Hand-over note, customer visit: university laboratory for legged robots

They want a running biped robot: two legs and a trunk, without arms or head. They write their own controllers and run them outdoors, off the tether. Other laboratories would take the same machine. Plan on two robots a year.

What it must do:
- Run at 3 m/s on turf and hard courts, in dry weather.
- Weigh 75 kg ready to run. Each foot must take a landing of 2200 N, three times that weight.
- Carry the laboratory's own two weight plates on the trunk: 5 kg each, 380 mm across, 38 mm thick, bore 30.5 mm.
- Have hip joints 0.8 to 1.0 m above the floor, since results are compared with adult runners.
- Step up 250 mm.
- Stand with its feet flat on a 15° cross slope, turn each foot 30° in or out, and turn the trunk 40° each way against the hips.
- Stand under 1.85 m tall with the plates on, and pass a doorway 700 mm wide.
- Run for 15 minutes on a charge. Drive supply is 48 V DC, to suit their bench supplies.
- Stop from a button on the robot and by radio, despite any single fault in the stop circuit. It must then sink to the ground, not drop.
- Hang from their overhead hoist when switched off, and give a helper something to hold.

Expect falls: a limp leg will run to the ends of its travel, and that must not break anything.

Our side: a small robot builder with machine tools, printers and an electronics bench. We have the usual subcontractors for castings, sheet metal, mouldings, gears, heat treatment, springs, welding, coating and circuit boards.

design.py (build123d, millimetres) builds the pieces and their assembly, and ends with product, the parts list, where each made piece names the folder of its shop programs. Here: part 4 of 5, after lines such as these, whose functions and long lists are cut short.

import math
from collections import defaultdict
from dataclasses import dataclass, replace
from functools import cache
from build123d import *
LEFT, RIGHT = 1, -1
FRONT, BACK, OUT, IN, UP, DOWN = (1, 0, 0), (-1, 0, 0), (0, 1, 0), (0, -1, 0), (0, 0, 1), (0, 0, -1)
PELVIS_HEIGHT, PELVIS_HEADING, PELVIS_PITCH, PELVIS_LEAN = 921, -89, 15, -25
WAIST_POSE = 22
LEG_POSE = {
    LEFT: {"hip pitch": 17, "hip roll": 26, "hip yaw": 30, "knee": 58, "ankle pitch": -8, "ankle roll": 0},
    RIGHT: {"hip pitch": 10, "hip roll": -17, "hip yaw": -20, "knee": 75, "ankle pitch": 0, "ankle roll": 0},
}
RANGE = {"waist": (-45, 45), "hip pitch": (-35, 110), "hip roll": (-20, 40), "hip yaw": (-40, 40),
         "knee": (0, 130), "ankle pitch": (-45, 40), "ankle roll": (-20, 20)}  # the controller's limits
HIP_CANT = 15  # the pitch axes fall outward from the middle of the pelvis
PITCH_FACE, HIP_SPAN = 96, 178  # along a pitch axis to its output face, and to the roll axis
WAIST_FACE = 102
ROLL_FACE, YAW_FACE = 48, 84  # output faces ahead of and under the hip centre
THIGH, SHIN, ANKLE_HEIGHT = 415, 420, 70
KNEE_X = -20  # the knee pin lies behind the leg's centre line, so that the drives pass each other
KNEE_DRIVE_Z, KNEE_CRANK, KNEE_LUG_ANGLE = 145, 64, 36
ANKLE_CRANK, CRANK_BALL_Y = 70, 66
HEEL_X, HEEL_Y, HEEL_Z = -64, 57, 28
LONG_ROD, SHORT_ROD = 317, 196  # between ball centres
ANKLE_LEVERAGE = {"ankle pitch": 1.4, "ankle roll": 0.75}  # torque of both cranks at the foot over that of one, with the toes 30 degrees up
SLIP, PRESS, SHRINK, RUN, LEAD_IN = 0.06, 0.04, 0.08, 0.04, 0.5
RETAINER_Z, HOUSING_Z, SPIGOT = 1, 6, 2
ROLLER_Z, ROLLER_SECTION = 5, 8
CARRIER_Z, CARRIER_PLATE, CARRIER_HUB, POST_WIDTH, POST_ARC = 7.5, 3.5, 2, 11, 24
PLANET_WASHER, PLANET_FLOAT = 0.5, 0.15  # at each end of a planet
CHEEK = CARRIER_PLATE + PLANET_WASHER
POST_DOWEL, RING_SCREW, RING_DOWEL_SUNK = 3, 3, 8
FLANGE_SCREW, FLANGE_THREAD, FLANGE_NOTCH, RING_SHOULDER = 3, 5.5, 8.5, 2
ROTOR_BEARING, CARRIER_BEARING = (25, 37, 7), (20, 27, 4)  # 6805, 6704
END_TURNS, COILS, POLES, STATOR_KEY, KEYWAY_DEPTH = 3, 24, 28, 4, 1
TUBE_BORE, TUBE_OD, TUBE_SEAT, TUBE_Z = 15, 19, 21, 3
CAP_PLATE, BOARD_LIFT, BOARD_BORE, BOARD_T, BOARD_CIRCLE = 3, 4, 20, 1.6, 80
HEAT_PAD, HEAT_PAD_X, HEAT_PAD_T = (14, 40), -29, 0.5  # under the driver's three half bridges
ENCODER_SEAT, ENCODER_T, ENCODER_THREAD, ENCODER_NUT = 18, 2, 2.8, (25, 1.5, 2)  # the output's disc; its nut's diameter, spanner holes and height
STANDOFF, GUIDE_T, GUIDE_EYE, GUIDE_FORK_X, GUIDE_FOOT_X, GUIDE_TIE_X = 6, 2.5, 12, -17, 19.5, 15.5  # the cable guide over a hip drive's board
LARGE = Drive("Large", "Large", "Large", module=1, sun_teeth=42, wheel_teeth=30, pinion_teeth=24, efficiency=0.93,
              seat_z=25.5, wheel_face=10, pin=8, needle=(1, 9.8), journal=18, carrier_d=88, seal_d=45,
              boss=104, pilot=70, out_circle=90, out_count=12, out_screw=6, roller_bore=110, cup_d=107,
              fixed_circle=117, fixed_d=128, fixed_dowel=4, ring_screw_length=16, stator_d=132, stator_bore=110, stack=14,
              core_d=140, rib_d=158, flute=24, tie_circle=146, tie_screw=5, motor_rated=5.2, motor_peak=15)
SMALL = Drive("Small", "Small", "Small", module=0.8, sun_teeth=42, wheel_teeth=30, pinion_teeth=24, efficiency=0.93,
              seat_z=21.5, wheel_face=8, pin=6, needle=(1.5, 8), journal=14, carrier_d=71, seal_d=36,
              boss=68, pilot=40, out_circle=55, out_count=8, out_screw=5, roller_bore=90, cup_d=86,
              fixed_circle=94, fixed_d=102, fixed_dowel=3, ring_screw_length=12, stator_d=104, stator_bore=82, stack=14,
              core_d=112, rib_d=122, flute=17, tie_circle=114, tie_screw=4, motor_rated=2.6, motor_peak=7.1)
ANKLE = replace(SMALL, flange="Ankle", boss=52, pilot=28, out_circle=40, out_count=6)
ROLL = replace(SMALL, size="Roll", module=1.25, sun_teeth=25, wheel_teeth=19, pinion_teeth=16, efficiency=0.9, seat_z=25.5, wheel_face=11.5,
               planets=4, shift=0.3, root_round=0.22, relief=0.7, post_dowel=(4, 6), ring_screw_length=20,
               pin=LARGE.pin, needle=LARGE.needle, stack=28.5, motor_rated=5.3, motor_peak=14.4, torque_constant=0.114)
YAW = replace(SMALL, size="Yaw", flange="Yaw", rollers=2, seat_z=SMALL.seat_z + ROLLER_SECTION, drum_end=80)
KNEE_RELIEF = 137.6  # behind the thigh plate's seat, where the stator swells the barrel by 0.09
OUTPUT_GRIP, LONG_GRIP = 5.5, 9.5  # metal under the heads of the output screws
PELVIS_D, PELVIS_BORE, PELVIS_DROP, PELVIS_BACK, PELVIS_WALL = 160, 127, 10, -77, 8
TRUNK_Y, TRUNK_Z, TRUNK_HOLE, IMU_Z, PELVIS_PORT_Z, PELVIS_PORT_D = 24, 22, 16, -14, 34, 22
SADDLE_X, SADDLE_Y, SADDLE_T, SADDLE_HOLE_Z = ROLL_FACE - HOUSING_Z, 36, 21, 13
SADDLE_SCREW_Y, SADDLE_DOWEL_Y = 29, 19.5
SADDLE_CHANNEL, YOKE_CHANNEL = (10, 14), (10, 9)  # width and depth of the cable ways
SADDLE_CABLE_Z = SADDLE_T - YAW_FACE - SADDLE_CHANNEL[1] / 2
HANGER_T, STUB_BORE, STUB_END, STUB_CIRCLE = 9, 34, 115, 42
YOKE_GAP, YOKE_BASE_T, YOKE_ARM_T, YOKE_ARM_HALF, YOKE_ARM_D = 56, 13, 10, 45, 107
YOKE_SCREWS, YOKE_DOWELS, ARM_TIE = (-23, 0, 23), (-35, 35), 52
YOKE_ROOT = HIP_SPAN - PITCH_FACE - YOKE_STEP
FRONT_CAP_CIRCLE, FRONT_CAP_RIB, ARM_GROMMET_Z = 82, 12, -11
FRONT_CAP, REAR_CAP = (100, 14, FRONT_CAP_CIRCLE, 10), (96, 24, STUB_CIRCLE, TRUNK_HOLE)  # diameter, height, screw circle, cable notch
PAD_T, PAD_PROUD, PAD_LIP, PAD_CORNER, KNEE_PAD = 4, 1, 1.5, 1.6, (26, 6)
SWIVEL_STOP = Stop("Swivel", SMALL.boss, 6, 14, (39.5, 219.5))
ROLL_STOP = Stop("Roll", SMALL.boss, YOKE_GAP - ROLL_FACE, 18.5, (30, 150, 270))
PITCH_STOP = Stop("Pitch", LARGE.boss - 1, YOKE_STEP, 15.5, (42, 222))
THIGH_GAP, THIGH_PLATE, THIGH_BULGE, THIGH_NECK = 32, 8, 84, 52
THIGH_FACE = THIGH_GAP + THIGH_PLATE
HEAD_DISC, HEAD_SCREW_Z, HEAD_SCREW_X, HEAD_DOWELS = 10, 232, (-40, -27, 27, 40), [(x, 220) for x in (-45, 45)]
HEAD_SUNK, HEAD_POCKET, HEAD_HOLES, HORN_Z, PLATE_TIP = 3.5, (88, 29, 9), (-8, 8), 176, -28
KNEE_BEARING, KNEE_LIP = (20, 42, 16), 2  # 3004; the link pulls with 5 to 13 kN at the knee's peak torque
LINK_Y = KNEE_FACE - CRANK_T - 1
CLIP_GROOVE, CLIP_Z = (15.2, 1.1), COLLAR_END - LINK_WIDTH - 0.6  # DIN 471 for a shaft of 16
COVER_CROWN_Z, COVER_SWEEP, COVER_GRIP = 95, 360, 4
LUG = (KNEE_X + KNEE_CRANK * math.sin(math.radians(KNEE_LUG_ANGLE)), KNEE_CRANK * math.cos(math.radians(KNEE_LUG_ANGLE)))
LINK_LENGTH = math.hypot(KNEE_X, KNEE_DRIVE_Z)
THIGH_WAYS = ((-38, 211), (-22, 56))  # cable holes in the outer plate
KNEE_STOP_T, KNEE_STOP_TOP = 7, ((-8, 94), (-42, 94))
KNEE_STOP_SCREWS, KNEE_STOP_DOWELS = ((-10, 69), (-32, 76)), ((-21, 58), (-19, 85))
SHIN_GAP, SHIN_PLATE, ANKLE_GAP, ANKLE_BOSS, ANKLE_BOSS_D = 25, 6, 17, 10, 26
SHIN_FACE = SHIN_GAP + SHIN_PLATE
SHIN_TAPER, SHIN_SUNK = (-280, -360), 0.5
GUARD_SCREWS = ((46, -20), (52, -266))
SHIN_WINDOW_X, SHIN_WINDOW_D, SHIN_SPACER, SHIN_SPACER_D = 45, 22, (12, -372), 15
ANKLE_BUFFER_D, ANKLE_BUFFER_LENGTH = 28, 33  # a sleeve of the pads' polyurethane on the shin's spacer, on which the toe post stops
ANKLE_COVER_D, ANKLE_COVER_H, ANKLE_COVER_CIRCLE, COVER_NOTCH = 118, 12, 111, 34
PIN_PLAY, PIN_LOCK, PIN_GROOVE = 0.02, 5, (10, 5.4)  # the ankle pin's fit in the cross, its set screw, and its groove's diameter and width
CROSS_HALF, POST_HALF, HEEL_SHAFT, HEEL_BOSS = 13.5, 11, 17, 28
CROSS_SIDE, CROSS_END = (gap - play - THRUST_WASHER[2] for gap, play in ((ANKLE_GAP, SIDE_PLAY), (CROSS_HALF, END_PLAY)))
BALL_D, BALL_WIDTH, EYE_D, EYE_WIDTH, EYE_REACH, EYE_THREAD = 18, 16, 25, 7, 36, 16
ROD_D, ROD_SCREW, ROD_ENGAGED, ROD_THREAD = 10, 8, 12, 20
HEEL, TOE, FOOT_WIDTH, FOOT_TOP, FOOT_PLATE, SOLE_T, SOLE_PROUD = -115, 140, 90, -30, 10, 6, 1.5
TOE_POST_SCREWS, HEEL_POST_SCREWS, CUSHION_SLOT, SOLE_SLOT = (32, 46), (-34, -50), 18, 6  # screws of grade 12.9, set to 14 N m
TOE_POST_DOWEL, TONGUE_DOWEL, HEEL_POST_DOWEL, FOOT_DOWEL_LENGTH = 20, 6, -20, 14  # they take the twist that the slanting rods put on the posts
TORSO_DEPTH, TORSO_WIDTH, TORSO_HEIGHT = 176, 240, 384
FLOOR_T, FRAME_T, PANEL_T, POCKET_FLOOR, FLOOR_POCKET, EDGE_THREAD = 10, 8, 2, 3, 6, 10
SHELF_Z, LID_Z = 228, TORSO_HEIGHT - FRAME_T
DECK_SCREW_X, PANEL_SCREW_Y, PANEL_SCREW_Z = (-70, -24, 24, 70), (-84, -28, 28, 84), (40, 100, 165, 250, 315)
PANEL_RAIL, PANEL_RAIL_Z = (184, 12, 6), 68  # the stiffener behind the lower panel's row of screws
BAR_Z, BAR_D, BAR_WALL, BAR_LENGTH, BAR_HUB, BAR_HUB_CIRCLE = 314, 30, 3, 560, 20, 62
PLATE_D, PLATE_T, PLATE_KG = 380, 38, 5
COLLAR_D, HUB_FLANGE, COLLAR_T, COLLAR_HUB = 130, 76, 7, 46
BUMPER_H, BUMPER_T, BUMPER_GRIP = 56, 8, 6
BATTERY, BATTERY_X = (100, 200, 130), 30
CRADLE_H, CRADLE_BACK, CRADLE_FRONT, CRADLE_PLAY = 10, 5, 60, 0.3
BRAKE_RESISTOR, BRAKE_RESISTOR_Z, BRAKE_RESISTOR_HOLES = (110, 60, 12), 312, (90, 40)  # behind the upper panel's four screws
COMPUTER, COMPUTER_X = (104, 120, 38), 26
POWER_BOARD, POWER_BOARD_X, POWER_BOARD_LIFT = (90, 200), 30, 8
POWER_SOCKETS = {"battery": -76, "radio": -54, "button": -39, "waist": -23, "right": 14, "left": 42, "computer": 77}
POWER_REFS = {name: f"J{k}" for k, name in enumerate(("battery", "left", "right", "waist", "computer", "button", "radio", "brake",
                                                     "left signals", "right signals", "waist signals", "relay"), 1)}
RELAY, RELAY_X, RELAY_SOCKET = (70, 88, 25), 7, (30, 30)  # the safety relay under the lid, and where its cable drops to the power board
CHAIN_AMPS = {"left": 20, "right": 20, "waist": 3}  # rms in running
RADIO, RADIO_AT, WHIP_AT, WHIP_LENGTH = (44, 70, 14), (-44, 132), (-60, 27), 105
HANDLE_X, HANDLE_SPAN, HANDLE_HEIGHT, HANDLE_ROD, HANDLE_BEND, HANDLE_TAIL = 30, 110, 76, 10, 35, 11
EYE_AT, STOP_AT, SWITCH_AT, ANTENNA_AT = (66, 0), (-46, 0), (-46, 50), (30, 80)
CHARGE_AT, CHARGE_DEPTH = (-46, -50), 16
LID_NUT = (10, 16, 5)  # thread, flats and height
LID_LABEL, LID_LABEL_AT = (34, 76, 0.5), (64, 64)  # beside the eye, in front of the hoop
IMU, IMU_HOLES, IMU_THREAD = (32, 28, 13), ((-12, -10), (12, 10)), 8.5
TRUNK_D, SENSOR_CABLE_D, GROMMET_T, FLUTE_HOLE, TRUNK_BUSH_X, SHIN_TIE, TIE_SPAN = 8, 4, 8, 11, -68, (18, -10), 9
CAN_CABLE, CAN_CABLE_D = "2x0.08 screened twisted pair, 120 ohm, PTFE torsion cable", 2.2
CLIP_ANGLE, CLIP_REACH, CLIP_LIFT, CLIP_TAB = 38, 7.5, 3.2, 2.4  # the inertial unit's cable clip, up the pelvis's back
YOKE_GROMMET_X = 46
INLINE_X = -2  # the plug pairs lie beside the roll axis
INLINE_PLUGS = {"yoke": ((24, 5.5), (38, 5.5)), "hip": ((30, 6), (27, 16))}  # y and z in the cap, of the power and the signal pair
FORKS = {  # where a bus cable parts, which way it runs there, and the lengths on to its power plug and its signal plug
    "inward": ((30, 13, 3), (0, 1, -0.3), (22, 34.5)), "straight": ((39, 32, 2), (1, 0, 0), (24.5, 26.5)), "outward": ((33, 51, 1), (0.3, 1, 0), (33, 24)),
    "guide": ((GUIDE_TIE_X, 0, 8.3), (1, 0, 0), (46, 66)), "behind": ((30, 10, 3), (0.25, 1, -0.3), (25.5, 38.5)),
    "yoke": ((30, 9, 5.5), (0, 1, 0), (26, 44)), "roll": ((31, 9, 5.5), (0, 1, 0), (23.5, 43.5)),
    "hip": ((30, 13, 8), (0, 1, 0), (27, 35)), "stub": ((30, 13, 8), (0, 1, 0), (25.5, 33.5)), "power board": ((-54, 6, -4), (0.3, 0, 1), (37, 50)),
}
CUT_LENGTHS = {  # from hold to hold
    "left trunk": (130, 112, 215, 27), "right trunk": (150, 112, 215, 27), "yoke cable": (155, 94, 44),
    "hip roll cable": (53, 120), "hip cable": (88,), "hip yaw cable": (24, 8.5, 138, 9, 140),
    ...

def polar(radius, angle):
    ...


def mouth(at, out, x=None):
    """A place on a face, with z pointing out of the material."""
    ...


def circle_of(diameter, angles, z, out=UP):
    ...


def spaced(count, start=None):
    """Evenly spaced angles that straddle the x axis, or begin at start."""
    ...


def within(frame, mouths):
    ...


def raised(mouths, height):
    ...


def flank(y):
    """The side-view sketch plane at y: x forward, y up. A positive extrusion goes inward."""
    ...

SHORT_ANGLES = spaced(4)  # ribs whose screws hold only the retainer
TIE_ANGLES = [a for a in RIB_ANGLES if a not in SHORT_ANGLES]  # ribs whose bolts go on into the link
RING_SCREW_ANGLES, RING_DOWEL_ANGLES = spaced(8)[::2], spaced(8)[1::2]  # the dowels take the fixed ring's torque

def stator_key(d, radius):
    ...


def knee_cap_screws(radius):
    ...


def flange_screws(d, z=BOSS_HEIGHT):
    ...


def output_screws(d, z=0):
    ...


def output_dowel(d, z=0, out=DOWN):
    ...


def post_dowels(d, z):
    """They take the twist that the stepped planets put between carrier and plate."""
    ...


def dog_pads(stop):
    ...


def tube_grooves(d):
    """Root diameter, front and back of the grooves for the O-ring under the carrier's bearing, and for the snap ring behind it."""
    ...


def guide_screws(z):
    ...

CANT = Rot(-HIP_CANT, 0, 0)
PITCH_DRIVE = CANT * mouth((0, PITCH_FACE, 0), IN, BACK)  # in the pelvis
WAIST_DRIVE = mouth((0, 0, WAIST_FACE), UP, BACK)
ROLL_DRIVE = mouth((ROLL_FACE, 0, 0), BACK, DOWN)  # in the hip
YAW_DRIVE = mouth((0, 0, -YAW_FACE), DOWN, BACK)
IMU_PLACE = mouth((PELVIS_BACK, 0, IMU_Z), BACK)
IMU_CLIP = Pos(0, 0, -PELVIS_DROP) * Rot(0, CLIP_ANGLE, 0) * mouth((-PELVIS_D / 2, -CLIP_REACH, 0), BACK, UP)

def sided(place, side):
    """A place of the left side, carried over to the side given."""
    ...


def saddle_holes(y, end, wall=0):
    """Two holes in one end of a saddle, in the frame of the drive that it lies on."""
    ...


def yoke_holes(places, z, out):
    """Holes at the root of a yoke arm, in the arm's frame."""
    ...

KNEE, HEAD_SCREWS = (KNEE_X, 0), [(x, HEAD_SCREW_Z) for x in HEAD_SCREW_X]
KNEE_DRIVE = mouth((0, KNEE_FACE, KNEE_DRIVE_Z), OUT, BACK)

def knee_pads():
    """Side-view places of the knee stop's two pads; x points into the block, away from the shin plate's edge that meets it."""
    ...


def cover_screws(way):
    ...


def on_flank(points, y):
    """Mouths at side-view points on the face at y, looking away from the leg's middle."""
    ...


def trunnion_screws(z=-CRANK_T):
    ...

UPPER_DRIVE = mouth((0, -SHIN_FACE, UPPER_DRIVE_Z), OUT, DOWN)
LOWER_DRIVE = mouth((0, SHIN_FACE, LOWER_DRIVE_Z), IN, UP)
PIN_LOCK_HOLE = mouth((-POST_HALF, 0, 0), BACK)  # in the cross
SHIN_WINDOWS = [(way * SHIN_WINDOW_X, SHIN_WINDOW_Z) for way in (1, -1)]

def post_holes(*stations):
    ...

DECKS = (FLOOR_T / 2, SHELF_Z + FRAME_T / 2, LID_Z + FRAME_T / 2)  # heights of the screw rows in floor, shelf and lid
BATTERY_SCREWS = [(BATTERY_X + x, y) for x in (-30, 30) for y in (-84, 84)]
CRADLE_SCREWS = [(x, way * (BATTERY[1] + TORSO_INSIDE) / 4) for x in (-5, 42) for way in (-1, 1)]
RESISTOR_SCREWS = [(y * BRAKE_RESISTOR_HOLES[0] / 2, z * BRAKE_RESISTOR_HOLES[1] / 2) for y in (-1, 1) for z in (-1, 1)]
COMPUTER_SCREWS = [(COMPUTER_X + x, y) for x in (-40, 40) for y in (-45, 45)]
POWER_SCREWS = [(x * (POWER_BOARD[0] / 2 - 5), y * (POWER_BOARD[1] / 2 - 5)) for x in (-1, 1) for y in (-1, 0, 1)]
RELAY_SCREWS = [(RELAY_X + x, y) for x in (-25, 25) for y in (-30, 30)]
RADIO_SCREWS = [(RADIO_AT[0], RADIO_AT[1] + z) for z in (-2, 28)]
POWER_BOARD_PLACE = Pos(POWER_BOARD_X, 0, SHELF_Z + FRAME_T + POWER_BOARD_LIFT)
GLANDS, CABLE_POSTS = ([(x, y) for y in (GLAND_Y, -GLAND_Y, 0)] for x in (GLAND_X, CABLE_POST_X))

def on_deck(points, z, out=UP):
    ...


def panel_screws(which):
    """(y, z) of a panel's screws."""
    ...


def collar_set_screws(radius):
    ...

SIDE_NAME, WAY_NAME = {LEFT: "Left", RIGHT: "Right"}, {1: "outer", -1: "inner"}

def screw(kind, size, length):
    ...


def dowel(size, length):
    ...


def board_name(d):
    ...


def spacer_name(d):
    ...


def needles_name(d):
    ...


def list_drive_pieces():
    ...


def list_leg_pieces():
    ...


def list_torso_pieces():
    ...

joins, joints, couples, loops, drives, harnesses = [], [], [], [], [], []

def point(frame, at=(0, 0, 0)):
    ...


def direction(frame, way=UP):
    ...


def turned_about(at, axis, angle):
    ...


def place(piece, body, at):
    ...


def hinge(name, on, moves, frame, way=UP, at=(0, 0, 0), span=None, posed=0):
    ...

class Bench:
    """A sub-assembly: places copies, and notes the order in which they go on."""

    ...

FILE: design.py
class Actuator(Bench):
    """One drive, built up on the bench. frame is its housing's place on body; out_frame its output's, on out_body."""

    def __init__(self, joint, drive, body, frame, out_body, out_frame, sense=1, knee=False, guided=False):
        super().__init__(f"{joint} drive")
        self.d, self.body, self.frame = drive, body, frame
        d, core = SMALL if drive is YAW else drive, frame * Pos(0, 0, drive.setback)  # of the gears and the motor
        turn = Plane(frame.inverse() * out_frame).x_dir
        orbit = math.degrees(math.atan2(turn.Y, turn.X)) * d.carrier_ratio
        ahead, behind = direction(frame, DOWN), direction(frame)
        carrier_body, rotor_body = f"{joint} carrier", f"{joint} rotor"
        carrier_frame = core * Rot(0, 0, orbit)
        rotor_frame = core * Rot(0, 0, (0 if d.wheel_teeth % 2 else 180 / d.sun_teeth) + orbit * d.ratio / d.carrier_ratio)
        (_, *o_ring), (_, snap_z, _) = tube_grooves(drive)

        output = Bench(f"{joint} output")
        self.output = output.put(f"{drive.size} output ring", out_body, out_frame)
        for k in range(drive.rollers, 0, -1):
            output.bearing(f"{'Yaw' if drive is YAW else d.series} roller bearing", out_body, body, frame * Pos(0, 0, ROLLER_Z + (k - 1) * ROLLER_SECTION), ahead)
        flange = output.put(f"{drive.flange} output flange", out_body, out_frame, ahead)
        output.fasten(screw("Countersunk", FLANGE_SCREW, 12 if drive is YAW else 8), out_body, within(out_frame, flange_screws(d)))
        self.tube = output.put(f"{drive.size} cable tube", out_body, out_frame, ahead, 100, press=flange)
        output.put("Carrier O-ring", out_body, out_frame * Pos(0, 0, sum(o_ring) / 2), travel=90)
        output.put(dowel(d.out_screw, 10), out_body, out_frame * output_dowel(d, 5.5)[0], press=flange)

        gears = Bench(f"{joint} planets")
        carrier = gears.put(f"{d.size} carrier", carrier_body, carrier_frame)
        pivot = gears.bearing("Carrier bearing", out_body, carrier_body, core * Pos(0, 0, CARRIER_Z), ahead)
        hinge(carrier_body, out_body, carrier_body, frame)
        hinge(rotor_body, body, rotor_body, frame)
        planets = []
        for k, angle in enumerate(spaced(d.planets, 0)):
            # All planets are alike; each goes in with its marked tooth so many teeth on, that both steps mesh
            meshing = [n - k * (d.fixed_teeth % d.planets) / d.planets for n in range(d.wheel_teeth)]  # with the fixed ring
            teeth = next(n for n in meshing if round(n * d.pinion_teeth * d.planets + k * d.output_teeth * d.wheel_teeth) % (d.wheel_teeth * d.planets) == 0)
            planet, axle = f"{joint} planet {k + 1}", carrier_frame * Rot(0, 0, angle) * Pos(d.orbit, 0, CARRIER_Z)
            at = axle * Pos(0, 0, CHEEK + PLANET_FLOAT) * Rot(0, 0, (360 * teeth - orbit * d.fixed_teeth) / d.wheel_teeth)
            gears.put(dowel(d.pin, d.gear_end + CHEEK - CARRIER_Z), carrier_body, axle, press=carrier)
            gears.put(f"Planet washer {d.pin}", carrier_body, axle * Pos(0, 0, CARRIER_PLATE))
            gears.put(needles_name(d), planet, at)
            pair = Bench(planet)
            pinion = pair.put(f"{d.size} planet pinion", planet, at)
            planets.append((planet, pinion, pair.put(f"{d.size} planet wheel", planet, at * Pos(0, 0, d.pinion_face), press=pinion, weld=pinion)))
            gears.take(pair, behind, 40)
            gears.put(f"Planet washer {d.pin}", carrier_body, axle * Pos(0, 0, d.gear_end - CARRIER_Z))
            hinge(planet, carrier_body, planet, at)
        gears.fasten(dowel(POST_DOWEL, 10), carrier_body, within(carrier_frame, post_dowels(d, d.gear_end + CHEEK - 10)), press=carrier)
        gears.put(f"{d.size} carrier plate", carrier_body, carrier_frame * Pos(0, 0, d.post_end))
        gears.fasten(screw("Countersunk", 4, 12), carrier_body, within(carrier_frame, circle_of(2 * d.orbit, spaced(d.planets), d.gear_end + CHEEK)))

        # The rotor is pressed into its bearings on the bench, with the sun standing on the press's table
        rotor = Bench(f"{joint} rotor shaft")
        sun = rotor.put(f"{d.size} sun", rotor_body, rotor_frame)
        hub = rotor.put(f"{d.size} rotor hub", rotor_body, rotor_frame, travel=60, press=sun)
        self.rotor = rotor.put(f"{d.size} rotor", rotor_body, rotor_frame * Pos(0, 0, d.stack_z), ahead, 60, glue=hub)
        front = rotor.bearing("Rotor bearing", rotor_body, body, core * Pos(0, 0, d.bearing_z), behind)
        rotor.put(spacer_name(d), rotor_body, rotor_frame * Pos(0, 0, d.bearing_z + ROTOR_BEARING[2]))
        cap = rotor.put(f"{'Knee' if knee else d.size} end cap", body, core)
        for inner, outer in (front, rotor.bearing("Rotor bearing", rotor_body, body, core * Pos(0, 0, d.rear - ROTOR_BEARING[2]), behind)):
            joins.extend([[inner, sun, "press"], [outer, cap, "press"]])

        self.housing = self.put(f"{'Knee' if knee else drive.size} housing", body, frame)
        sunk = min(d.wheel_face - 2, RING_DOWEL_SUNK)
        self.fasten(dowel(d.fixed_dowel, 2 * sunk), body, within(core, circle_of(d.fixed_circle, RING_DOWEL_ANGLES, d.seat_z - sunk)), press=self.housing)
        self.take(output, ahead)
        self.take(gears, behind)
        self.put("Carrier snap ring", out_body, out_frame * Pos(0, 0, snap_z + 0.05), travel=90, snap=self.tube)
        ring = self.put(f"{d.size} fixed ring", body, core * Pos(0, 0, d.seat_z), travel=70)
        self.fasten(screw("Button", RING_SCREW, d.ring_screw_length), body, within(core, circle_of(d.fixed_circle, RING_SCREW_ANGLES, d.gear_end)))
        self.put(f"{d.series} grease shield", body, core * Pos(0, 0, d.gear_end - (LARGE if d is LARGE else SMALL).gear_end), travel=70, glue=ring)
        self.stator = self.put(f"{d.size} stator", body, core, travel=60, press=self.housing)  # it and the end cap drop into the housing at 90 C
        self.fasten(screw("Set", STATOR_KEY, 4), body, within(core, stator_key(d, d.stator_d / 2 - KEYWAY_DEPTH + 4)))
        self.take(rotor, behind, 80)  # on a guide sleeve over the cable tube, which keeps the magnets off the stator
        self.put("Rotor encoder ring", rotor_body, rotor_frame * Pos(0, 0, d.rear), glue=sun)
        self.put("Heat pad", body, core * Pos(HEAT_PAD_X, 0, d.board_z - HEAT_PAD_T), glue=cap)  # it sticks by its own tack
        self.board, top = self.put(board_name(d), body, core * Pos(0, 0, d.board_z), solder=self.stator), d.board_z + BOARD_T
        self.fasten(screw("Button", 3, 8), body, within(core, circle_of(BOARD_CIRCLE, spaced(4)[::3 if guided else 1], top)))
        self.put("Output encoder ring", out_body, out_frame * Pos(0, 0, drive.encoder_z))
        self.last = self.put("Encoder nut", out_body, out_frame * Pos(0, 0, drive.encoder_z + ENCODER_T))
        if guided:
            self.fasten("Guide standoff", body, within(core, guide_screws(top)))
            self.guide = self.put("Cable guide", body, core * Pos(0, 0, top + STANDOFF))
            self.last = self.fasten(screw("Button", 3, 6), body, within(core, guide_screws(top + STANDOFF + GUIDE_T)))[-1]
        joins.extend([[pivot[1], carrier, "press"], [cap, self.housing, "press"]])

        output_moves = any(j["name"] == joint and j["moves"] == out_body for j in joints)
        rolling = [planets[0][1], self.output] if output_moves else [planets[0][2], ring]
        couples.append({"follows": rotor_body, "drive": joint, "ratio": sense * d.ratio, "between": [sun, planets[0][2]], "planet": True})
        couples.append({"follows": carrier_body, "drive": joint, "ratio": sense * (d.carrier_ratio - 1), "between": rolling, "planet": True})
        for planet, _, wheel in planets:
            couples.append({"follows": planet, "drive": joint, "ratio": -sense * d.carrier_ratio * d.fixed_teeth / d.wheel_teeth, "between": [wheel, ring], "planet": True})

    def close(self, piece=None, head="Cap"):
        """Screws on the piece that retains the roller bearing."""
        retainer = self.put(piece or f"{self.d.series} retainer", self.body, self.frame, direction(self.frame, DOWN))
        self.bolt(self, head, 12, SHORT_ANGLES)
        return retainer

    def bolt(self, bench, head, length, angles=TIE_ANGLES, z=RETAINER_Z):
        bench.fasten(screw(head, self.d.tie_screw, length), self.body, within(self.frame, circle_of(self.d.tie_circle, angles, z, DOWN)))

    def drive(self, joint, rad_per_s, leverage=1, **more):
        rated, peak = (round(torque * self.d.ratio * self.d.efficiency * leverage) for torque in (self.d.motor_rated, self.d.motor_peak))
        drives.append({"joint": joint, "by": [self.stator, self.rotor], "rated": rated, "peak": peak, "speed": round(math.degrees(rad_per_s)), "brake": False, **more})


def fix_saddle(bench, body, frame, saddle, walls):
    """Dowels and screws through the two walls between which a saddle lies."""
    for end, wall in zip((-1, 1), walls):
        bench.fasten("Pull dowel", body, within(frame, saddle_holes(SADDLE_DOWEL_Y, end, -8)), press=saddle)
        bench.fasten(screw("Cap", 6, 20 if wall > 6 else 16), body, within(frame, saddle_holes(SADDLE_SCREW_Y, end, wall)))


def padded(name, piece, body, frame, stop):
    """A link with the pads in its dogs, and the link's copy."""
    bench = Bench(name)
    link = bench.put(piece, body, frame)
    for at in within(frame, dog_pads(stop)):
        bench.put(f"{stop.name} stop pad", body, at, travel=10, glue=link)
    return bench, link


def crank_angle(centre, heel, length):
    """How far forward of straight down an ankle crank stands when its rod reaches the heel ball."""
    gap = Vector(heel) - Vector(centre)
    reach = math.hypot(gap.X, gap.Z)
    return math.degrees(math.atan2(gap.X, -gap.Z) + math.acos((ANKLE_CRANK**2 + gap.length**2 - length**2) / (2 * ANKLE_CRANK * reach)))

class Leg:

    def __init__(self, side, pelvis):
        self.side, self.name, self.pose, self.pelvis = side, SIDE_NAME[side].lower(), LEG_POSE[side], pelvis
        pitch_axis, knee = direction(sided(PITCH_DRIVE, side), (0, 0, side)), (KNEE_X, 0, 0)
        self.swing = pelvis * Location((0, 0, 0), pitch_axis, self.pose["hip pitch"])
        self.yoke = self.swing * Pos(sided(CANT * Pos(0, HIP_SPAN, 0), side).position)
        self.hip = self.yoke * Rot(side * self.pose["hip roll"], 0, 0)
        self.thigh = self.hip * Rot(0, 0, side * self.pose["hip yaw"]) * Pos(0, 0, -THIGH)
        self.shin = self.thigh * turned_about(knee, OUT, self.pose["knee"])
        self.cross = self.shin * Pos(0, 0, -SHIN) * Rot(0, -self.pose["ankle pitch"], 0)
        self.foot = self.cross * Rot(side * self.pose["ankle roll"], 0, 0)
        on = "pelvis"
        for joint, link, frame, way in (
                ("hip pitch", "yoke", pelvis, pitch_axis), ("hip roll", "hip", self.yoke, (side, 0, 0)), ("hip yaw", "thigh", self.hip, (0, 0, side)),
                ("knee", "shin", self.thigh * Pos(*knee), OUT), ("ankle pitch", "cross", self.cross, IN), ("ankle roll", "foot", self.cross, (side, 0, 0))):
            hinge(self.my(joint), on, self.my(link), frame, way, span=RANGE[joint], posed=self.pose[joint])
            on = self.my(link)

    def my(self, name):
        return f"{self.name} {name}"

    def piece(self, way, name):
        return f"{SIDE_NAME[self.side]} {WAY_NAME[way]} {name}"

    def at(self, frame, left_place):
        return frame * sided(left_place, self.side)

    def all_at(self, frame, left_places):
        return [self.at(frame, p) for p in left_places]

    def on_flank(self, frame, points, y):
        return self.all_at(frame, on_flank(points, y))

    def build_shin(self):
        bench, shin, body = Bench(self.my("shin")), self.shin, self.my("shin")
        outward, inward = direction(shin, (0, self.side, 0)), direction(shin, (0, -self.side, 0))
        self.calf, self.cranks = {}, {}
        for way, level, frame, length in ((-1, "upper", UPPER_DRIVE, LONG_ROD), (1, "lower", LOWER_DRIVE, SHORT_ROD)):
            heel = point(shin.inverse() * self.foot, (HEEL_X, self.side * way * HEEL_Y, HEEL_Z))
            down, forward = polar(1, crank_angle((0, self.side * way * CRANK_BALL_Y, frame.position.Z), heel, length))
            crank = self.my(f"{level} crank")
            self.cranks[way] = (crank, self.at(shin, mouth(frame.position, (0, -way, 0), (forward, 0, -down))), length)
            hinge(crank, body, crank, self.cranks[way][1])
            self.calf[way] = Actuator(crank, ANKLE, body, self.at(shin, frame), crank, self.cranks[way][1])
        upper, lower = self.calf[-1], self.calf[1]

        self.shin_plate = bench.put(self.piece(1, "shin plate"), body, shin)
        bench.take(upper, inward)
        bench.take(lower, inward)
        self.knee_pin = bench.put("Knee pin", body, self.at(shin, mouth((KNEE_X, 0, 0), IN)), travel=100)
        lug_pin = bench.put("Lug pin", body, self.at(shin, mouth((LUG[0], 0, LUG[1]), OUT)), inward, 100, press=self.shin_plate)
        lug = self.at(shin, mouth((LUG[0], LINK_Y, LUG[1]), IN))
        self.link_frame = mouth(point(lug), inward, direction(self.thigh, (KNEE_X, 0, -KNEE_DRIVE_Z))) * Pos(-LINK_LENGTH, 0, 0)
        link = Bench(self.my("knee link"))
        eyes = link.put("Knee link", self.my("knee link"), self.link_frame)
        for x in (0, LINK_LENGTH):
            link.put("Link bush", self.my("knee link"), self.link_frame * Pos(x, 0, LEAD_IN), outward, press=eyes)
        bench.take(link, inward)
        loops.append({"between": [self.my("knee link"), body], "at": point(lug), "axis": inward})
        spacer_frame = self.at(shin, mouth((SHIN_SPACER[0], 0, SHIN_SPACER[1]), IN))
        spacer = bench.put("Shin spacer", body, spacer_frame)
        bench.put("Ankle buffer", body, spacer_frame * Pos(0, 0, -ANKLE_BUFFER_LENGTH / 2), glue=spacer)
        plates = {1: self.shin_plate, -1: bench.put(self.piece(-1, "shin plate"), body, shin, inward, press=lug_pin)}
        for way in WAY_NAME:
            self.calf[way].bolt(bench, "Countersunk", 12, SHORT_ANGLES, SHIN_SUNK)
            self.calf[way].bolt(bench, "Countersunk", 60, TIE_ANGLES, SHIN_SUNK)
            bench.fasten(screw("Button", 6, 20), body, self.on_flank(shin, [SHIN_SPACER], way * (ANKLE_GAP + SHIN_PLATE)))
            bench.put("Ankle bush", body, self.on_flank(shin, [(0, -SHIN)], way * ANKLE_GAP)[0], press=plates[way])
            bench.fasten("Window grommet", body, self.on_flank(shin, SHIN_WINDOWS, way * SHIN_GAP), press=plates[way])
        self.build_foot(bench)
        for way, (crank, frame, _) in self.cranks.items():
            bench.put("Ankle crank", crank, frame, direction(frame, DOWN))
            bench.fasten(screw("Cap", 5, 12), crank, within(frame, output_screws(ANKLE, -OUTPUT_GRIP)))
        # Both motors work both ankle axes; each is listed under one
        for drive, joint, other in ((upper, "ankle pitch", "ankle roll"), (lower, "ankle roll", "ankle pitch")):
            drive.drive(self.my(joint), 15, ANKLE_LEVERAGE[joint], **{"with": self.my(other)})
        return bench

    def build_foot(self, bench):
        foot, body = self.foot, self.my("foot")
        cross = self.cross * mouth((0, 0, 0), FRONT, UP)
        bench.put("Ankle cross", self.my("cross"), cross, direction(self.shin, DOWN), 60)
        for way in (OUT, IN):
            bench.put("Thrust washer", self.my("cross"), self.cross * mouth((0, way[1] * CROSS_SIDE, 0), way), direction(self.shin, DOWN), 60)
        bench.put("Ankle pin", self.my("cross"), self.cross * mouth((0, 0, 0), OUT), travel=70)
        bench.fasten(screw("Set", PIN_LOCK, 6), self.my("cross"), [cross * PIN_LOCK_HOLE])
        for piece, way, dowels in (("Toe post", FRONT, post_holes(TOE_POST_DOWEL)), ("Heel post", BACK, post_holes(TONGUE_DOWEL, HEEL_POST_DOWEL))):
            bench.put("Thrust washer", self.my("cross"), self.cross * mouth((way[0] * CROSS_END, 0, 0), way))
            group = Bench(self.my(piece.lower()))
            post = group.put(piece, body, foot)
            at = foot * mouth((way[0] * CROSS_HALF, 0, 0), way)
            group.put("Ankle bush", body, at, direction(at, DOWN), press=post)
            if way is BACK:
                group.put("Heel shaft", body, foot * mouth((HEEL_X, 0, HEEL_Z), OUT), travel=70, press=post)
            group.fasten(dowel(6, FOOT_DOWEL_LENGTH), body, within(foot, raised(dowels, -FOOT_DOWEL_LENGTH / 2)), press=post)
            bench.take(group, direction(foot, way), 60)
        plate = bench.put("Foot plate", body, foot, direction(foot, DOWN))
        bench.fasten(screw("Cap", 6, 16), body, within(foot, on_deck([(x, 0) for x in TOE_POST_SCREWS + HEEL_POST_SCREWS], FOOT_TOP - 6, DOWN)))
        cushion = bench.put("Foot cushion", body, foot * Pos(0, 0, SOLE_T - ANKLE_HEIGHT), direction(foot, DOWN), glue=plate)
        self.sole = bench.put("Sole", body, foot * Pos(0, 0, -ANKLE_HEIGHT), direction(foot, DOWN), glue=cushion)

    def build_rod(self, bench, way, crank, crank_frame, length):
        body = crank.replace("crank", "rod")
        top = crank_frame * mouth((ANKLE_CRANK, 0, SHIN_FACE - CRANK_BALL_Y), DOWN)
        heel = self.on_flank(self.foot, [(HEEL_X, HEEL_Z)], way * HEEL_Y)[0]
        along, across = (heel.position - top.position).normalized(), Vector(direction(top))
        across -= along * across.dot(along)
        rod = Bench(body)
        rod.put(f"{'Long' if length == LONG_ROD else 'Short'} ankle rod", body, Location(Plane(top.position, across, along)) * Pos(0, 0, EYE_REACH - ROD_ENGAGED))
        for hand, ball, ball_body, toward in (("Right", top, crank, along), ("Left", heel, self.my("foot"), -along)):
            at = Location(Plane(ball.position, across, toward))
            rod.put(f"{hand} hand lock nut", body, at * Pos(0, 0, EYE_REACH), direction(at, DOWN))
            rod.step([place(f"{hand} hand rod eye", body, at), place(f"{hand} hand rod ball", ball_body, ball)], direction(at, DOWN))
        bench.take(rod, direction(top), 60)
        for ball, ball_body in ((top, crank), (heel, self.my("foot"))):
            bench.fasten(screw("Button", 8, 30), ball_body, raised([ball], BALL_WIDTH / 2))
        joints.append({"name": body, "type": "ball", "on": crank, "moves": body, "at": point(top), "axis": list(along)})
        loops.append({"between": [body, self.my("foot")], "type": "ball", "at": point(heel), "axis": direction(heel)})

    def build_thigh(self):
        shin = self.build_shin()
        bench, thigh, body, crank = Bench(self.my("thigh")), self.thigh, self.my("thigh"), self.my("knee crank")
        inward, frame = direction(thigh, (0, -self.side, 0)), self.at(thigh, KNEE_DRIVE)
        up, forward = polar(1, KNEE_LUG_ANGLE + self.pose["knee"])
        crank_frame = self.at(thigh, mouth(KNEE_DRIVE.position, OUT, (forward, 0, up)))
        hinge(crank, body, crank, frame)
        hinge(self.my("knee link"), crank, self.my("knee link"), self.link_frame)
        self.knee = knee = Actuator(crank, LARGE, body, frame, crank, crank_frame, knee=True)
        knee.close(head="Button")
        knee.drive(self.my("knee"), 15)

        self.thigh_plate = bench.put(self.piece(1, "thigh plate"), body, thigh)
        self.thigh_bush = bench.put("Cable grommet", body, self.on_flank(thigh, THIGH_WAYS[1:], THIGH_GAP)[0], press=self.thigh_plate)
        self.flute_bush = bench.put("Slim grommet", body, self.on_flank(thigh, THIGH_WAYS[:1], THIGH_GAP)[0], press=self.thigh_plate)
        bench.take(knee, inward)
        knee.bolt(bench, "Button", 30)
        for at in within(frame, knee_cap_screws(KNEE_RELIEF / 2)):
            bench.fasten(screw("Button", 3, 6), body, [at])
        group = Bench(crank)
        lever = group.put("Knee crank", crank, crank_frame)
        group.put("Crank trunnion", crank, crank_frame, travel=70, press=lever)
        group.fasten(screw("Countersunk", 5, 14), crank, within(crank_frame, trunnion_screws()))
        bench.take(group, inward, 100)
        bench.fasten(screw("Cap", 6, 12), crank, within(crank_frame, output_screws(LARGE, -OUTPUT_GRIP)))
        bench.take(shin, inward, 120)
        bench.put("Link clip", crank, crank_frame * mouth((KNEE_CRANK, 0, CLIP_Z), DOWN, BACK), snap=lever)
        head = bench.put("Thigh head", body, thigh, inward, 100)
        wall = Bench(self.my("inner thigh plate"))
        plates = {1: self.thigh_plate, -1: wall.put(self.piece(-1, "thigh plate"), body, thigh)}
        wall.put("Crank bush", body, self.on_flank(thigh, [(0, KNEE_DRIVE_Z)], -THIGH_GAP)[0], press=plates[-1])

        def flush(thickness):
            """The side-view place of a flat piece whose outer face lies level with the knee stop's."""
            return thigh * flank(self.side * (KNEE_STOP_T - thickness / 2 - THIGH_GAP)).location * Pos(0, 0, -thickness / 2)

        stop = wall.put("Knee stop", body, flush(KNEE_STOP_T), direction(frame))
        wall.fasten(dowel(6, 14), body, self.on_flank(thigh, KNEE_STOP_DOWELS, 14 - THIGH_FACE), press=stop)
        wall.fasten(screw("Button", 6, 14), body, self.on_flank(thigh, KNEE_STOP_SCREWS, -THIGH_FACE))
        for at in knee_pads():
            wall.put("Knee stop pad", body, flush(KNEE_PAD[1]) * at, direction(frame), 10, glue=stop)
        bench.take(wall, inward, 60)
        for way in WAY_NAME:
            bench.fasten("Pull dowel", body, self.on_flank(thigh, HEAD_DOWELS, way * (THIGH_FACE - 16)), press=head)
            bench.fasten(screw("Button", 6, 14), body, self.on_flank(thigh, HEAD_SCREWS, way * (THIGH_FACE - HEAD_SUNK)))
            at = self.on_flank(self.shin, [KNEE], way * (THIGH_GAP + KNEE_LIP))[0]
            bench.put("Knee spacer", self.my("shin"), self.on_flank(self.shin, [KNEE], way * SHIN_FACE)[0])
            inner, outer = bench.bearing("Knee bearing", self.my("shin"), body, at, direction(at))
            joins.extend([[inner, self.knee_pin, "press"], [outer, plates[way], "press"]])
            bench.put("Knee washer", self.my("shin"), at * Pos(0, 0, KNEE_BEARING[2]))
            bench.fasten(screw("Button", 8, 16), self.my("shin"), raised([at], KNEE_BEARING[2] + 2))
        return bench

    def build_hip(self):
        """The whole leg, up to the yoke's front arm."""
        bench, hip, yoke, thigh = self.build_thigh(), self.my("hip"), self.my("yoke"), self.my("thigh")
        frame, saddle_frame, upward = self.thigh * Pos(0, 0, THIGH) * YAW_DRIVE, self.hip * YAW_DRIVE, direction(self.hip)
        self.yaw = yaw = Actuator(self.my("hip yaw"), YAW, thigh, frame, hip, saddle_frame, self.side, guided=True)
        yaw.close()
        yaw.drive(self.my("hip yaw"), 15)
        bench.put("Yaw driver ring", thigh, frame, upward)
        bench.take(yaw, upward)
        yaw.bolt(bench, "Cap", 90)
        group, self.saddle = padded(self.my("saddle"), "Saddle", hip, saddle_frame, SWIVEL_STOP)
        bench.take(group, upward)
        bench.fasten(screw("Cap", 5, 16), hip, within(saddle_frame, output_screws(SMALL, -LONG_GRIP)))
        self.saddle_bush = bench.put("Slot grommet", hip, self.at(self.hip, mouth((0, SADDLE_Y, SADDLE_CABLE_Z), OUT)), upward, glue=self.saddle)

        frame = self.hip * ROLL_DRIVE
        self.arm_frame = self.yoke * Rot(-self.side * HIP_CANT, 0, 0) * mouth((ROLL_FACE, 0, 0), BACK, (0, 0, self.side))
        self.roll = roll = Actuator(self.my("hip roll"), ROLL, hip, frame, yoke, self.arm_frame, self.side, guided=True)
        roll.close(f"{SIDE_NAME[self.side]} front hanger")
        roll.drive(self.my("hip roll"), 12)
        self.hanger = roll.put("Rear hanger", hip, frame)
        roll.bolt(roll, "Cap", 90)
        bench.take(roll, upward)
        fix_saddle(bench, hip, saddle_frame, self.saddle, (HOUSING_Z - RETAINER_Z, HANGER_T))
        group, self.arm = padded(self.my("front arm"), "Yoke front arm", yoke, self.arm_frame, ROLL_STOP)
        bench.take(group, direction(frame, DOWN), 40)
        bench.fasten(screw("Cap", 5, 16), yoke, within(self.arm_frame, output_screws(SMALL, -LONG_GRIP)))
        self.arm_bush = bench.put("Cable grommet", yoke, self.arm_frame * Pos(0, 0, ARM_GROMMET_Z), direction(frame, DOWN), press=self.arm)
        return bench

    def mount(self, bench):
        """The hip pitch drive goes on the pelvis, and the leg into its yoke."""
        yoke, frame, base_frame = self.my("yoke"), self.at(self.pelvis, PITCH_DRIVE), self.at(self.swing, PITCH_DRIVE * Rot(0, 0, 90))
        outward = direction(frame, DOWN)
        self.pitch = pitch = Actuator(self.my("hip pitch"), LARGE, "pelvis", frame, yoke, base_frame, self.side, guided=True)
        pitch.close(f"{SIDE_NAME[self.side]} hip retainer")
        pitch.drive(self.my("hip pitch"), 15)
        self.pelvis_bush = bench.put("Cable grommet", "pelvis", self.at(self.pelvis, mouth((TRUNK_BUSH_X + GROMMET_T, TRUNK_Y, TRUNK_Z), BACK)), press="Pelvis-1")
        bench.take(pitch, outward)
        pitch.bolt(bench, "Cap", 70)
        bench.put("Guard ring", "pelvis", frame, outward)
        bench.fasten(screw("Button", 3, 8), "pelvis", within(frame, circle_of(LARGE.tie_circle, spaced(4, 0), -2, DOWN)))
        group, self.base = padded(self.my("yoke base"), "Yoke base", yoke, base_frame, PITCH_STOP)
        bench.take(group, outward, 40)
        bench.fasten(screw("Cap", 6, 16), yoke, within(base_frame, output_screws(LARGE, -LONG_GRIP)))
        grip = self.at(self.yoke, CANT * mouth((0, YOKE_BASE_T - YOKE_ROOT - YOKE_CHANNEL[1] / 2, -YOKE_GROMMET_X), UP))
        self.yoke_bush = bench.put("Yoke grommet", yoke, grip, outward, glue=self.base)
        bench.take(self.build_hip(), direction(self.yoke, FRONT), 400)
        rear = Bench(self.my("rear arm"))
        arm = rear.put("Yoke rear arm", yoke, self.arm_frame)
        inner, outer = rear.bearing("Hip bearing", self.my("hip"), yoke, self.arm_frame * Pos(0, 0, ROLL_FACE + YOKE_GAP), direction(self.yoke, FRONT))
        joins.extend([[inner, self.hanger, "press"], [outer, arm, "press"]])
        bench.take(rear, direction(self.yoke, BACK))
        for end, out in ((-1, DOWN), (1, UP)):
            face = ROLL_FACE + end * (YOKE_GAP + YOKE_ARM_T)
            bench.fasten("Pull dowel", yoke, within(self.arm_frame, yoke_holes(YOKE_DOWELS, face - end * 17, out)), press=self.base)
            bench.fasten(screw("Button", 6, 20), yoke, within(self.arm_frame, yoke_holes(YOKE_SCREWS, face, out)))

    def dress(self, bench):
        """The black covers go on over the wiring, and the ankle rods last."""
        self.front_cap_frame = self.at(self.yoke, CANT * mouth((YOKE_GAP + YOKE_ARM_T, 0, 0), FRONT, (0, -1, -1)))
        self.rear_cap_frame = self.at(self.hip, mouth((ROLL_FACE - STUB_END, 0, 0), BACK, (0, 1, -1)))
        for piece, body, frame, circle in ((f"{SIDE_NAME[self.side]} hip front cap", "yoke", self.front_cap_frame, FRONT_CAP_CIRCLE),
                                           ("Hip rear cap", "hip", self.rear_cap_frame, STUB_CIRCLE)):
            cap = bench.put(piece, self.my(body), frame)
            bench.fasten(screw("Cap", 3, 10), self.my(body), within(frame, circle_of(circle, spaced(4), 3)))
        self.cap_bush = bench.put("Cable grommet", self.my("hip"), frame * mouth((REAR_CAP[0] / 2 + 1 - GROMMET_T, 0, TRUNK_HOLE / 2), FRONT), glue=cap)
        for way in WAY_NAME:
            frame = self.calf[way].frame * Pos(0, 0, 2 * SHIN_FACE)
            bench.put("Ankle cover", self.my("shin"), frame)
            bench.fasten(screw("Button", 3, 8), self.my("shin"), within(frame, circle_of(ANKLE_COVER_CIRCLE, spaced(6, 0), 3)))
        guard = bench.put("Shin guard", self.my("shin"), self.shin, direction(self.shin, FRONT), 100)
        for name in ("Upper", "Lower"):
            bench.put(f"{name} guard tie", self.my("shin"), self.shin, direction(self.shin, FRONT), tie=guard)
        for way in WAY_NAME:
            bench.fasten(screw("Tapping", 2.9, 13), self.my("shin"), self.on_flank(self.shin, GUARD_SCREWS, way * SHIN_FACE))
            bench.put(self.piece(way, "thigh cover"), self.my("thigh"), self.thigh, direction(self.thigh, (0, self.side * way, 0)), 50)
            bench.fasten(screw("Cap", 3, 10), self.my("thigh"), self.on_flank(self.thigh, cover_screws(way), way * (THIGH_FACE + COVER_GRIP)))
            self.build_rod(bench, way, *self.cranks[way])


def build_torso(pelvis, torso):
    """The open torso frame on its waist drive."""
    bench, saddle_frame, frame = Bench("torso"), pelvis * WAIST_DRIVE, torso * Pos(0, 0, -WAIST_FACE - SMALL.drum_end) * WAIST_DRIVE
    below = direction(torso, DOWN)
    hinge("waist", "pelvis", "torso", pelvis, span=RANGE["waist"], posed=WAIST_POSE)
    waist = Actuator("waist", SMALL, "torso", frame, "pelvis", saddle_frame, -1)
    waist.close()
    waist.drive("waist", 12)
    bench.put("Torso floor", "torso", torso)
    bench.put("Driver ring", "torso", frame, below)
    bench.take(waist, below)
    waist.bolt(bench, "Cap", 90)
    group, saddle = padded("waist saddle", "Saddle", "pelvis", saddle_frame, SWIVEL_STOP)
    bench.take(group, below)
    bench.fasten(screw("Cap", 5, 16), "pelvis", within(saddle_frame, output_screws(SMALL, -LONG_GRIP)))
    bench.fasten("Trunk gland", "torso", within(torso, on_deck(GLANDS[:2], 0, DOWN)))
    bench.fasten("Cable post", "torso", within(torso, on_deck(CABLE_POSTS, FLOOR_T)))
    bench.fasten("Sensor gland", "torso", within(torso, on_deck(GLANDS[2:], 0, DOWN)))
    bench.put("Battery cradle", "torso", torso * Pos(0, 0, FLOOR_T))
    bench.fasten(screw("Button", 4, 16), "torso", within(torso, on_deck(CRADLE_SCREWS, FLOOR_T + CRADLE_H)))

    shelf, board = Bench("shelf"), torso * POWER_BOARD_PLACE
    shelf.put("Torso shelf", "torso", torso * Pos(0, 0, SHELF_Z))
    shelf.put("Computer", "torso", torso * mouth((COMPUTER_X, 0, SHELF_Z), DOWN))
    shelf.fasten(screw("Button", 4, 16), "torso", within(torso, on_deck(COMPUTER_SCREWS, SHELF_Z + FRAME_T)))
    shelf.fasten("Board spacer", "torso", within(board, on_deck(POWER_SCREWS, -POWER_BOARD_LIFT)))
    shelf.put("Power board", "torso", board)
    shelf.fasten(screw("Button", 3, 16), "torso", within(board, on_deck(POWER_SCREWS, BOARD_T)))

    lid, top = Bench("lid"), torso * Pos(0, 0, TORSO_HEIGHT)
    feet = [(HANDLE_X, way * HANDLE_SPAN / 2) for way in (-1, 1)]
    lid.put("Torso lid", "torso", torso * Pos(0, 0, LID_Z))
    lid.put("Safety relay", "torso", top * mouth((RELAY_X, 0, -POCKET_FLOOR), DOWN))
    lid.fasten(screw("Button", 4, 10), "torso", within(top, on_deck(RELAY_SCREWS, 0)))
    lid.put("Lifting eye", "torso", top * Pos(*EYE_AT))
    lid.put("Lid label", "torso", top * Pos(*LID_LABEL_AT), glue="Torso lid-1")
    hoop = Bench("hoop")
    hoop.put("Tether hoop", "torso", top * Pos(HANDLE_X, 0, 0))
    hoop.fasten("Lid nut", "torso", within(top, on_deck(feet, LID_NUT[2], DOWN)))
    lid.take(hoop, direction(torso))
    lid.fasten("Lid nut", "torso", within(top, on_deck(feet, -POCKET_FLOOR, DOWN) + on_deck([EYE_AT], -FRAME_T, DOWN)))
    for piece, at in (("Stop button", STOP_AT), ("Main switch", SWITCH_AT), ("Charge socket", CHARGE_AT), ("Antenna", ANTENNA_AT)):
        lid.put(piece, "torso", top * Pos(*at))
        lid.fasten(f"{piece} nut", "torso", within(top, on_deck([at], -POCKET_FLOOR, DOWN)))

    for side in SIDE_NAME:
        wall, out = Bench(f"{SIDE_NAME[side].lower()} wall"), (0, side, 0)
        hub = torso * mouth((0, side * TORSO_WIDTH / 2, BAR_Z), out, BACK)
        wall.put(f"{SIDE_NAME[side]} torso side", "torso", torso)
        wall.put("Bar hub", "torso", hub)
        wall.fasten(screw("Cap", 5, 14), "torso", within(hub, circle_of(BAR_HUB_CIRCLE, spaced(4), COLLAR_T)))
        if side == RIGHT:
            wall.put("Radio stop", "torso", torso * on_flank([RADIO_AT], -TORSO_WIDTH / 2)[0])
            wall.fasten(screw("Cap", 3, 10), "torso", [torso * mouth((x, POCKET_FLOOR - TORSO_WIDTH / 2, z), OUT) for x, z in RADIO_SCREWS])
        bench.take(wall, direction(torso, out))
        for deck_bench, z in zip((None, shelf, lid), DECKS):
            if deck_bench and side == LEFT:
                bench.take(deck_bench, direction(torso, IN), 260)
            bench.fasten(screw("Button", 4, 16), "torso", within(torso, on_flank([(x, z) for x in DECK_SCREW_X], side * TORSO_WIDTH / 2)))
    return bench, waist, saddle


def fit_panel(bench, torso, which):
    """A panel with its bumper, or with the brake resistor whose heat it sheds."""
    way = -1 if which == "rear" else 1
    frame = torso * mouth((way * TORSO_DEPTH / 2, 0, 0), (way, 0, 0), (0, way, 0))
    shared = [(y, z) for y, z in panel_screws(which) if z < BUMPER_H]
    rail = [(y, z) for y, z in panel_screws(which) if z == PANEL_RAIL_Z]
    if which == "upper":
        group, middle = Bench("upper panel"), frame * Pos(0, BRAKE_RESISTOR_Z, 0)
        group.put("Upper panel", "torso", frame)
        group.put("Brake resistor", "torso", middle * mouth((0, 0, 0), DOWN))
        group.fasten(screw("Button", 4, 10), "torso", within(middle, on_deck(RESISTOR_SCREWS, PANEL_T)))
        bench.take(group, direction(frame))
    elif which == "lower":
        group = Bench("lower panel")
        group.put("Lower panel", "torso", frame)
        group.put("Panel rail", "torso", frame * Pos(0, PANEL_RAIL_Z, 0), direction(frame, DOWN))
        group.fasten(screw("Button", 4, 8), "torso", within(frame, on_deck(rail, PANEL_T)))
        bench.take(group, direction(frame))
    else:
        bench.put("Rear panel", "torso", frame)
    bench.fasten(screw("Button", 4, 10), "torso", within(frame, on_deck([p for p in panel_screws(which) if p not in shared + rail], PANEL_T)))
    if shared:
        bench.put("Bumper", "torso", frame * Pos(0, 0, PANEL_T), travel=60)
        bench.fasten(screw("Button", 4, 16), "torso", within(frame, on_deck(shared, PANEL_T + BUMPER_GRIP)))


def close_torso(bench, torso):
    """The last two panels, bar and weight plates."""
    for which in ("lower", "rear"):
        fit_panel(bench, torso, which)
    bench.put("Crossbar", "torso", torso * mouth((0, -BAR_LENGTH / 2, BAR_Z), OUT), travel=BAR_LENGTH)
    for side in SIDE_NAME:
        hub = torso * mouth((0, side * TORSO_WIDTH / 2, BAR_Z), (0, side, 0), BACK)
        for at in within(hub, collar_set_screws(BAR_D / 2 + 8)):
            bench.fasten(screw("Set", 6, 8), "torso", [at])
        bench.put("Weight plate", "torso", hub * Pos(0, 0, BAR_HUB), travel=160)
        collar = hub * Pos(0, 0, BAR_HUB + PLATE_T)
        bench.put("Plate collar", "torso", collar, travel=120)
        for at in within(collar, collar_set_screws(BAR_D / 2 + 8)):
            bench.fasten(screw("Set", 6, 8), "torso", [at])
        bench.put("Bar plug", "torso", hub * Pos(0, 0, (BAR_LENGTH - TORSO_WIDTH) / 2), press="Crossbar-1")


def build_robot():
    list_drive_pieces(), list_leg_pieces(), list_torso_pieces()
    pelvis = Pos(0, 0, PELVIS_HEIGHT) * Rot(0, 0, PELVIS_HEADING) * Rot(0, PELVIS_PITCH, 0) * Rot(PELVIS_LEAN, 0, 0)
    torso = pelvis * Rot(0, 0, WAIST_POSE) * Pos(0, 0, WAIST_FACE + SMALL.drum_end)
    robot, legs = Bench("robot"), [Leg(side, pelvis) for side in SIDE_NAME]
    robot.put("Pelvis", "pelvis", pelvis)
    robot.put("Inertial unit", "pelvis", pelvis * IMU_PLACE)
    robot.fasten(screw("Cap", 3, 20), "pelvis", within(pelvis * IMU_PLACE, on_deck(IMU_HOLES, IMU[2])))
    robot.put("Cable clip", "pelvis", pelvis * IMU_CLIP)
    robot.fasten(screw("Cap", 3, 10), "pelvis", raised([pelvis * IMU_CLIP], CLIP_TAB))
    for leg in legs:
        leg.mount(robot)
    frame, waist, saddle = build_torso(pelvis, torso)
    robot.take(frame, direction(pelvis))
    fix_saddle(robot, "pelvis", pelvis * WAIST_DRIVE, saddle, (PELVIS_WALL, PELVIS_WALL))
    fit_panel(robot, torso, "upper")
    robot.put("Battery", "torso", torso * Pos(BATTERY_X, 0, FLOOR_T), direction(torso, FRONT), 150)
    robot.fasten(screw("Cap", 5, 12), "torso", within(torso, on_deck(BATTERY_SCREWS, FLOOR_POCKET, DOWN)))
    for leg in legs:
        leg.dress(robot)
    close_torso(robot, torso)
    wire_robot(pelvis, torso, waist, legs)
    return robot.steps, legs

#
# BATTERY  48 V, 45 A rms and 100 A at a landing, behind the pack's own 60 A fuse and protection, by an 8 mm2 silicone lead (65 A)
#          with an XT90 at each end. The main switch on the lid turns the pack's output on and off; the socket beside it charges the pack at 5 A.
# DRIVES   48 V behind two DC contactors in series. A leg takes 20 A rms (50 A at push-off) behind a 30 A fuse, through XT60 plugs
#          and two AWG16 silicone wires a pole (35 A in the bundle), which share a solder cup. The waist takes 3 A behind 10 A.
#          The controller keeps to these currents, so peak torque and top speed don't come together.
# BRAKE    from 57.5 V a chopper puts the 2 ohm resistor across the drives' rail: 1.6 kW while the pack takes no charge.
# LOGIC    48 V, fused at 3 A, on also during a stop: computer, radio stop, safety relay and the contactors' coils.
# 12, 5 and 3.3 V are made on each driver board; the inertial unit takes 5 V, 0.1 A from the computer.
# Each motor's three leads and its thermistor are soldered into its own driver board, which also reads the rotor's and the output's code disc.
# A large or hip roll motor takes up to 33 A rms a phase at rated torque, and 90 A at peak torque for a tenth of a second; a small one half of that.
# A leg's chain, with its own CAN bus: power board, hip pitch, hip roll, hip yaw, knee, upper and lower ankle drive.
# The bus is a screened twisted pair; its screen passes each driver on a pin of its own, and is grounded on the power board only.
# On the last board of a chain one pair of sockets stays free, and the terminator is switched on.
# Through a hip drive the wires lie loose, between the guide on its housing and a grommet on its output. Hip pitch twists them most:
# 75 degrees each way from the middle of its range, on 90 mm along the axis, or 830 degrees a metre; the pair bears 900, the wires 1200.
# STOP     two channels with test pulses each pass one contact of the button and one of the radio, and return to the safety relay.
#          At a stop it drops ENABLE at once, and the drivers short their windings, so that the robot sinks damped; 3 s later it opens
#          each contactor by a contact of its own. It closes again only on the radio's start key, and only if both mirror contacts are shut.
#          The computer's relay output starts the timed precharge, and opens both contactors on a fault. There are no brakes or fans.

BUS_POWER = (("GND", "black"), ("+48V", "red"))
BUS_SIGNALS = (("CANH", "yellow"), ("CANL", "green"), ("SCREEN", "grey"), ("ENABLE", "white"))
STOP_CORES = {  # from pin 1 onward
    "button": (("TEST_A", "orange"), ("TEST_B", "blue"), ("LOOP_A", "yellow"), ("LOOP_B", "violet")),
    "radio": (("LOGIC", "red"), ("LOOP_A", "yellow"), ("LOOP_B", "violet"), ("START", "white"),
              ("GND", "black"), ("A_BACK", "brown"), ("B_BACK", "grey"), ("A_BACK", "brown")),
    "relay": (("LOGIC", "red"), ("TEST_A", "orange"), ("TEST_B", "blue"), ("RESET", "white"), ("COIL_1", "green"),
              ("GND", "black"), ("A_BACK", "brown"), ("B_BACK", "grey"), ("ARMED", "yellow"), ("COIL_2", "violet")),
}
PLUG_LIFT = BOARD_T + 4  # of a plug's middle over the board's underside


class Harness:
    """One cable, led from end to end. Points are given for the left side, each in the frame of its link."""

    def __init__(self, name, side=LEFT, after="Battery-1"):
        self.side, self.lengths = side, iter(CUT_LENGTHS.get(name) or CUT_LENGTHS[name.split(" ", 1)[1]])
        self.ends, self.holds, self.runs, self.tails, self.wires = {}, {}, [], [], []
        self.entry = {"name": name, "after": after, "ends": self.ends, "holds": self.holds, "runs": self.runs, "wires": self.wires}
        harnesses.append(self.entry)

    def sided(self, x, y, z):
        return x, self.side * y, z

    def where(self, frame, at, **ways):
        return {"at": point(frame, self.sided(*at)), **{word: direction(frame, self.sided(*way)) for word, way in ways.items()}}

    def reach(self, name, cover):
        """Ends the run at an end or hold, and begins the next unless the cable is complete."""
        if self.runs:
            self.runs[-1]["via"].append(name)
        if "to" not in self.ends:
            self.runs.append({"via": [name, next(self.lengths, 0)], **({"cover": cover} if cover else {})})
        return self

    def end(self, cover="twisted", **words):
        name = "to" if self.ends else "from"
        self.ends[name] = words
        return self.reach(name, cover)

    def hold(self, name, frame, at, along, cover="twisted", **by):
        self.holds[name] = {**by, **self.where(frame, at, along=along)}
        return self.reach(name, cover)

    def lead(self, frame, *points):
        self.runs[-1]["via"] += [point(frame, self.sided(*p)) for p in points]
        return self

    def unit(self, copy, by, frame, at, out, row=OUT, **more):
        return self.end(on=copy, by=by, **self.where(frame, at, out=out, row=row), **more)

    def plugs(self, fork, frame, flip, cover, power, signals, **held):
        """A bus cable's end: it forks to a power plug and a small signal plug. flip mirrors the fork's place in x and y."""
        name, (*place_and_way, lengths) = "to" if self.ends else "from", FORKS[fork]
        for end, words, length in zip((name, f"{name} signals"), (power, signals), lengths):
            self.ends[end] = words
            self.tails.append({"via": [end, length, f"{name} fork"], "cover": "twisted"})
        return self.hold(f"{name} fork", frame, *[(flip[0] * x, flip[1] * y, z) for x, y, z in place_and_way], cover, **held)

    def power_board(self, torso, socket):
        """Begins at the power board, and turns down or up behind the shelf's edge."""
        words = {"board": "Power board-1", "out": direction(torso, BACK), "fitted_in_place": socket in CHAIN_AMPS, "keyed": "coloured sleeves and labels"}
        y = POWER_SOCKETS[socket]
        if socket in CHAIN_AMPS:
            ends = [{"ref": POWER_REFS[name], **words} for name in (socket, f"{socket} signals")]
            return self.plugs("power board", torso * Pos(0, y, SHELF_Z), (1, self.side), "twisted", *ends, body="torso")
        self.end(ref=POWER_REFS[socket], **words)
        return self.lead(torso, (-56 if socket == "battery" else -46, y, SHELF_Z + (32 if socket == "button" else 14)))

    def driver(self, drive, way, cover="twisted", fork="inward", buried=True):
        """The sockets on the +y or -y side of a driver board. Those that the next link buries are plugged while the drive is on the bench."""
        words = {"board": drive.board, "out": direction(drive.frame, FRONT), "fitted_in_place": True, "keyed": "both sockets carry the same nets",
                 **({"after": drive.last} if buried else {})}
        ends = [{"ref": ref, **words} for ref in (("J1", "J3") if way == self.side else ("J2", "J4"))]
        held = {"tie": drive.guide, "after": drive.last} if fork == "guide" else {"body": drive.body}
        return self.plugs(fork, drive.frame * Pos(0, 0, drive.d.board_z + PLUG_LIFT), (1, way), cover, *ends, **held)

    def inline(self, mates, body, frame, way, cover="twisted", fork=None):
        """One half of the two plug pairs under a hip cap, where sub-assemblies part; way 1 is the half toward the cap's notch."""
        link = body.split()[-1]
        ends = [{"by": by, "mates": mate, "body": body, **self.where(frame, (INLINE_X, *at), out=(way, 0, 0), row=OUT)}
                for by, mate, at in zip(("XT60", "PicoBlade 4"), (mates, f"{mates} signals"), INLINE_PLUGS[link])]
        return self.plugs(fork or link, frame, (way, 1), cover, *ends, body=body)

    def bus(self, amps, chain=None):
        def named(net):
            if not chain or net in ("GND", "ENABLE"):
                return net
            return f"GND>{net}" if net == "SCREEN" else f"{net}_{chain.upper()}>{net}"

        for pin, (net, colour) in enumerate(BUS_POWER, 1):
            self.wires += [[named(net), f"from.{pin}", f"to.{pin}", f"AWG16 silicone {colour}", amps / 2]] * 2
        *pair, (last, (enable, white)) = enumerate(BUS_SIGNALS, 1)
        self.wires.append([enable, f"from signals.{last}", f"to signals.{last}", f"AWG26 silicone {white}", 0.05])
        self.entry["cables"] = [{"kind": CAN_CABLE, "d": CAN_CABLE_D, "from": "from signals", "to": "to signals",
                                 "cores": [[named(net), str(pin), str(pin), colour, 0.05] for pin, (net, colour) in pair]}]
        self.runs += self.tails

    def cores(self, size, amps, *nets_and_colours):
        self.wires += [[net, f"from.{pin}", f"to.{pin}", f"{size} silicone {colour}", amps] for pin, (net, colour) in enumerate(nets_and_colours, 1)]


def through_tube(d):
    """From the tie on a drive's cable guide, over its eye and down the cable tube."""
    z = d.board_z + PLUG_LIFT
    return [(5, 0, z + 8.5), (-2, 0, z), (0, 0, z / 2), (0, 0, TUBE_Z)]
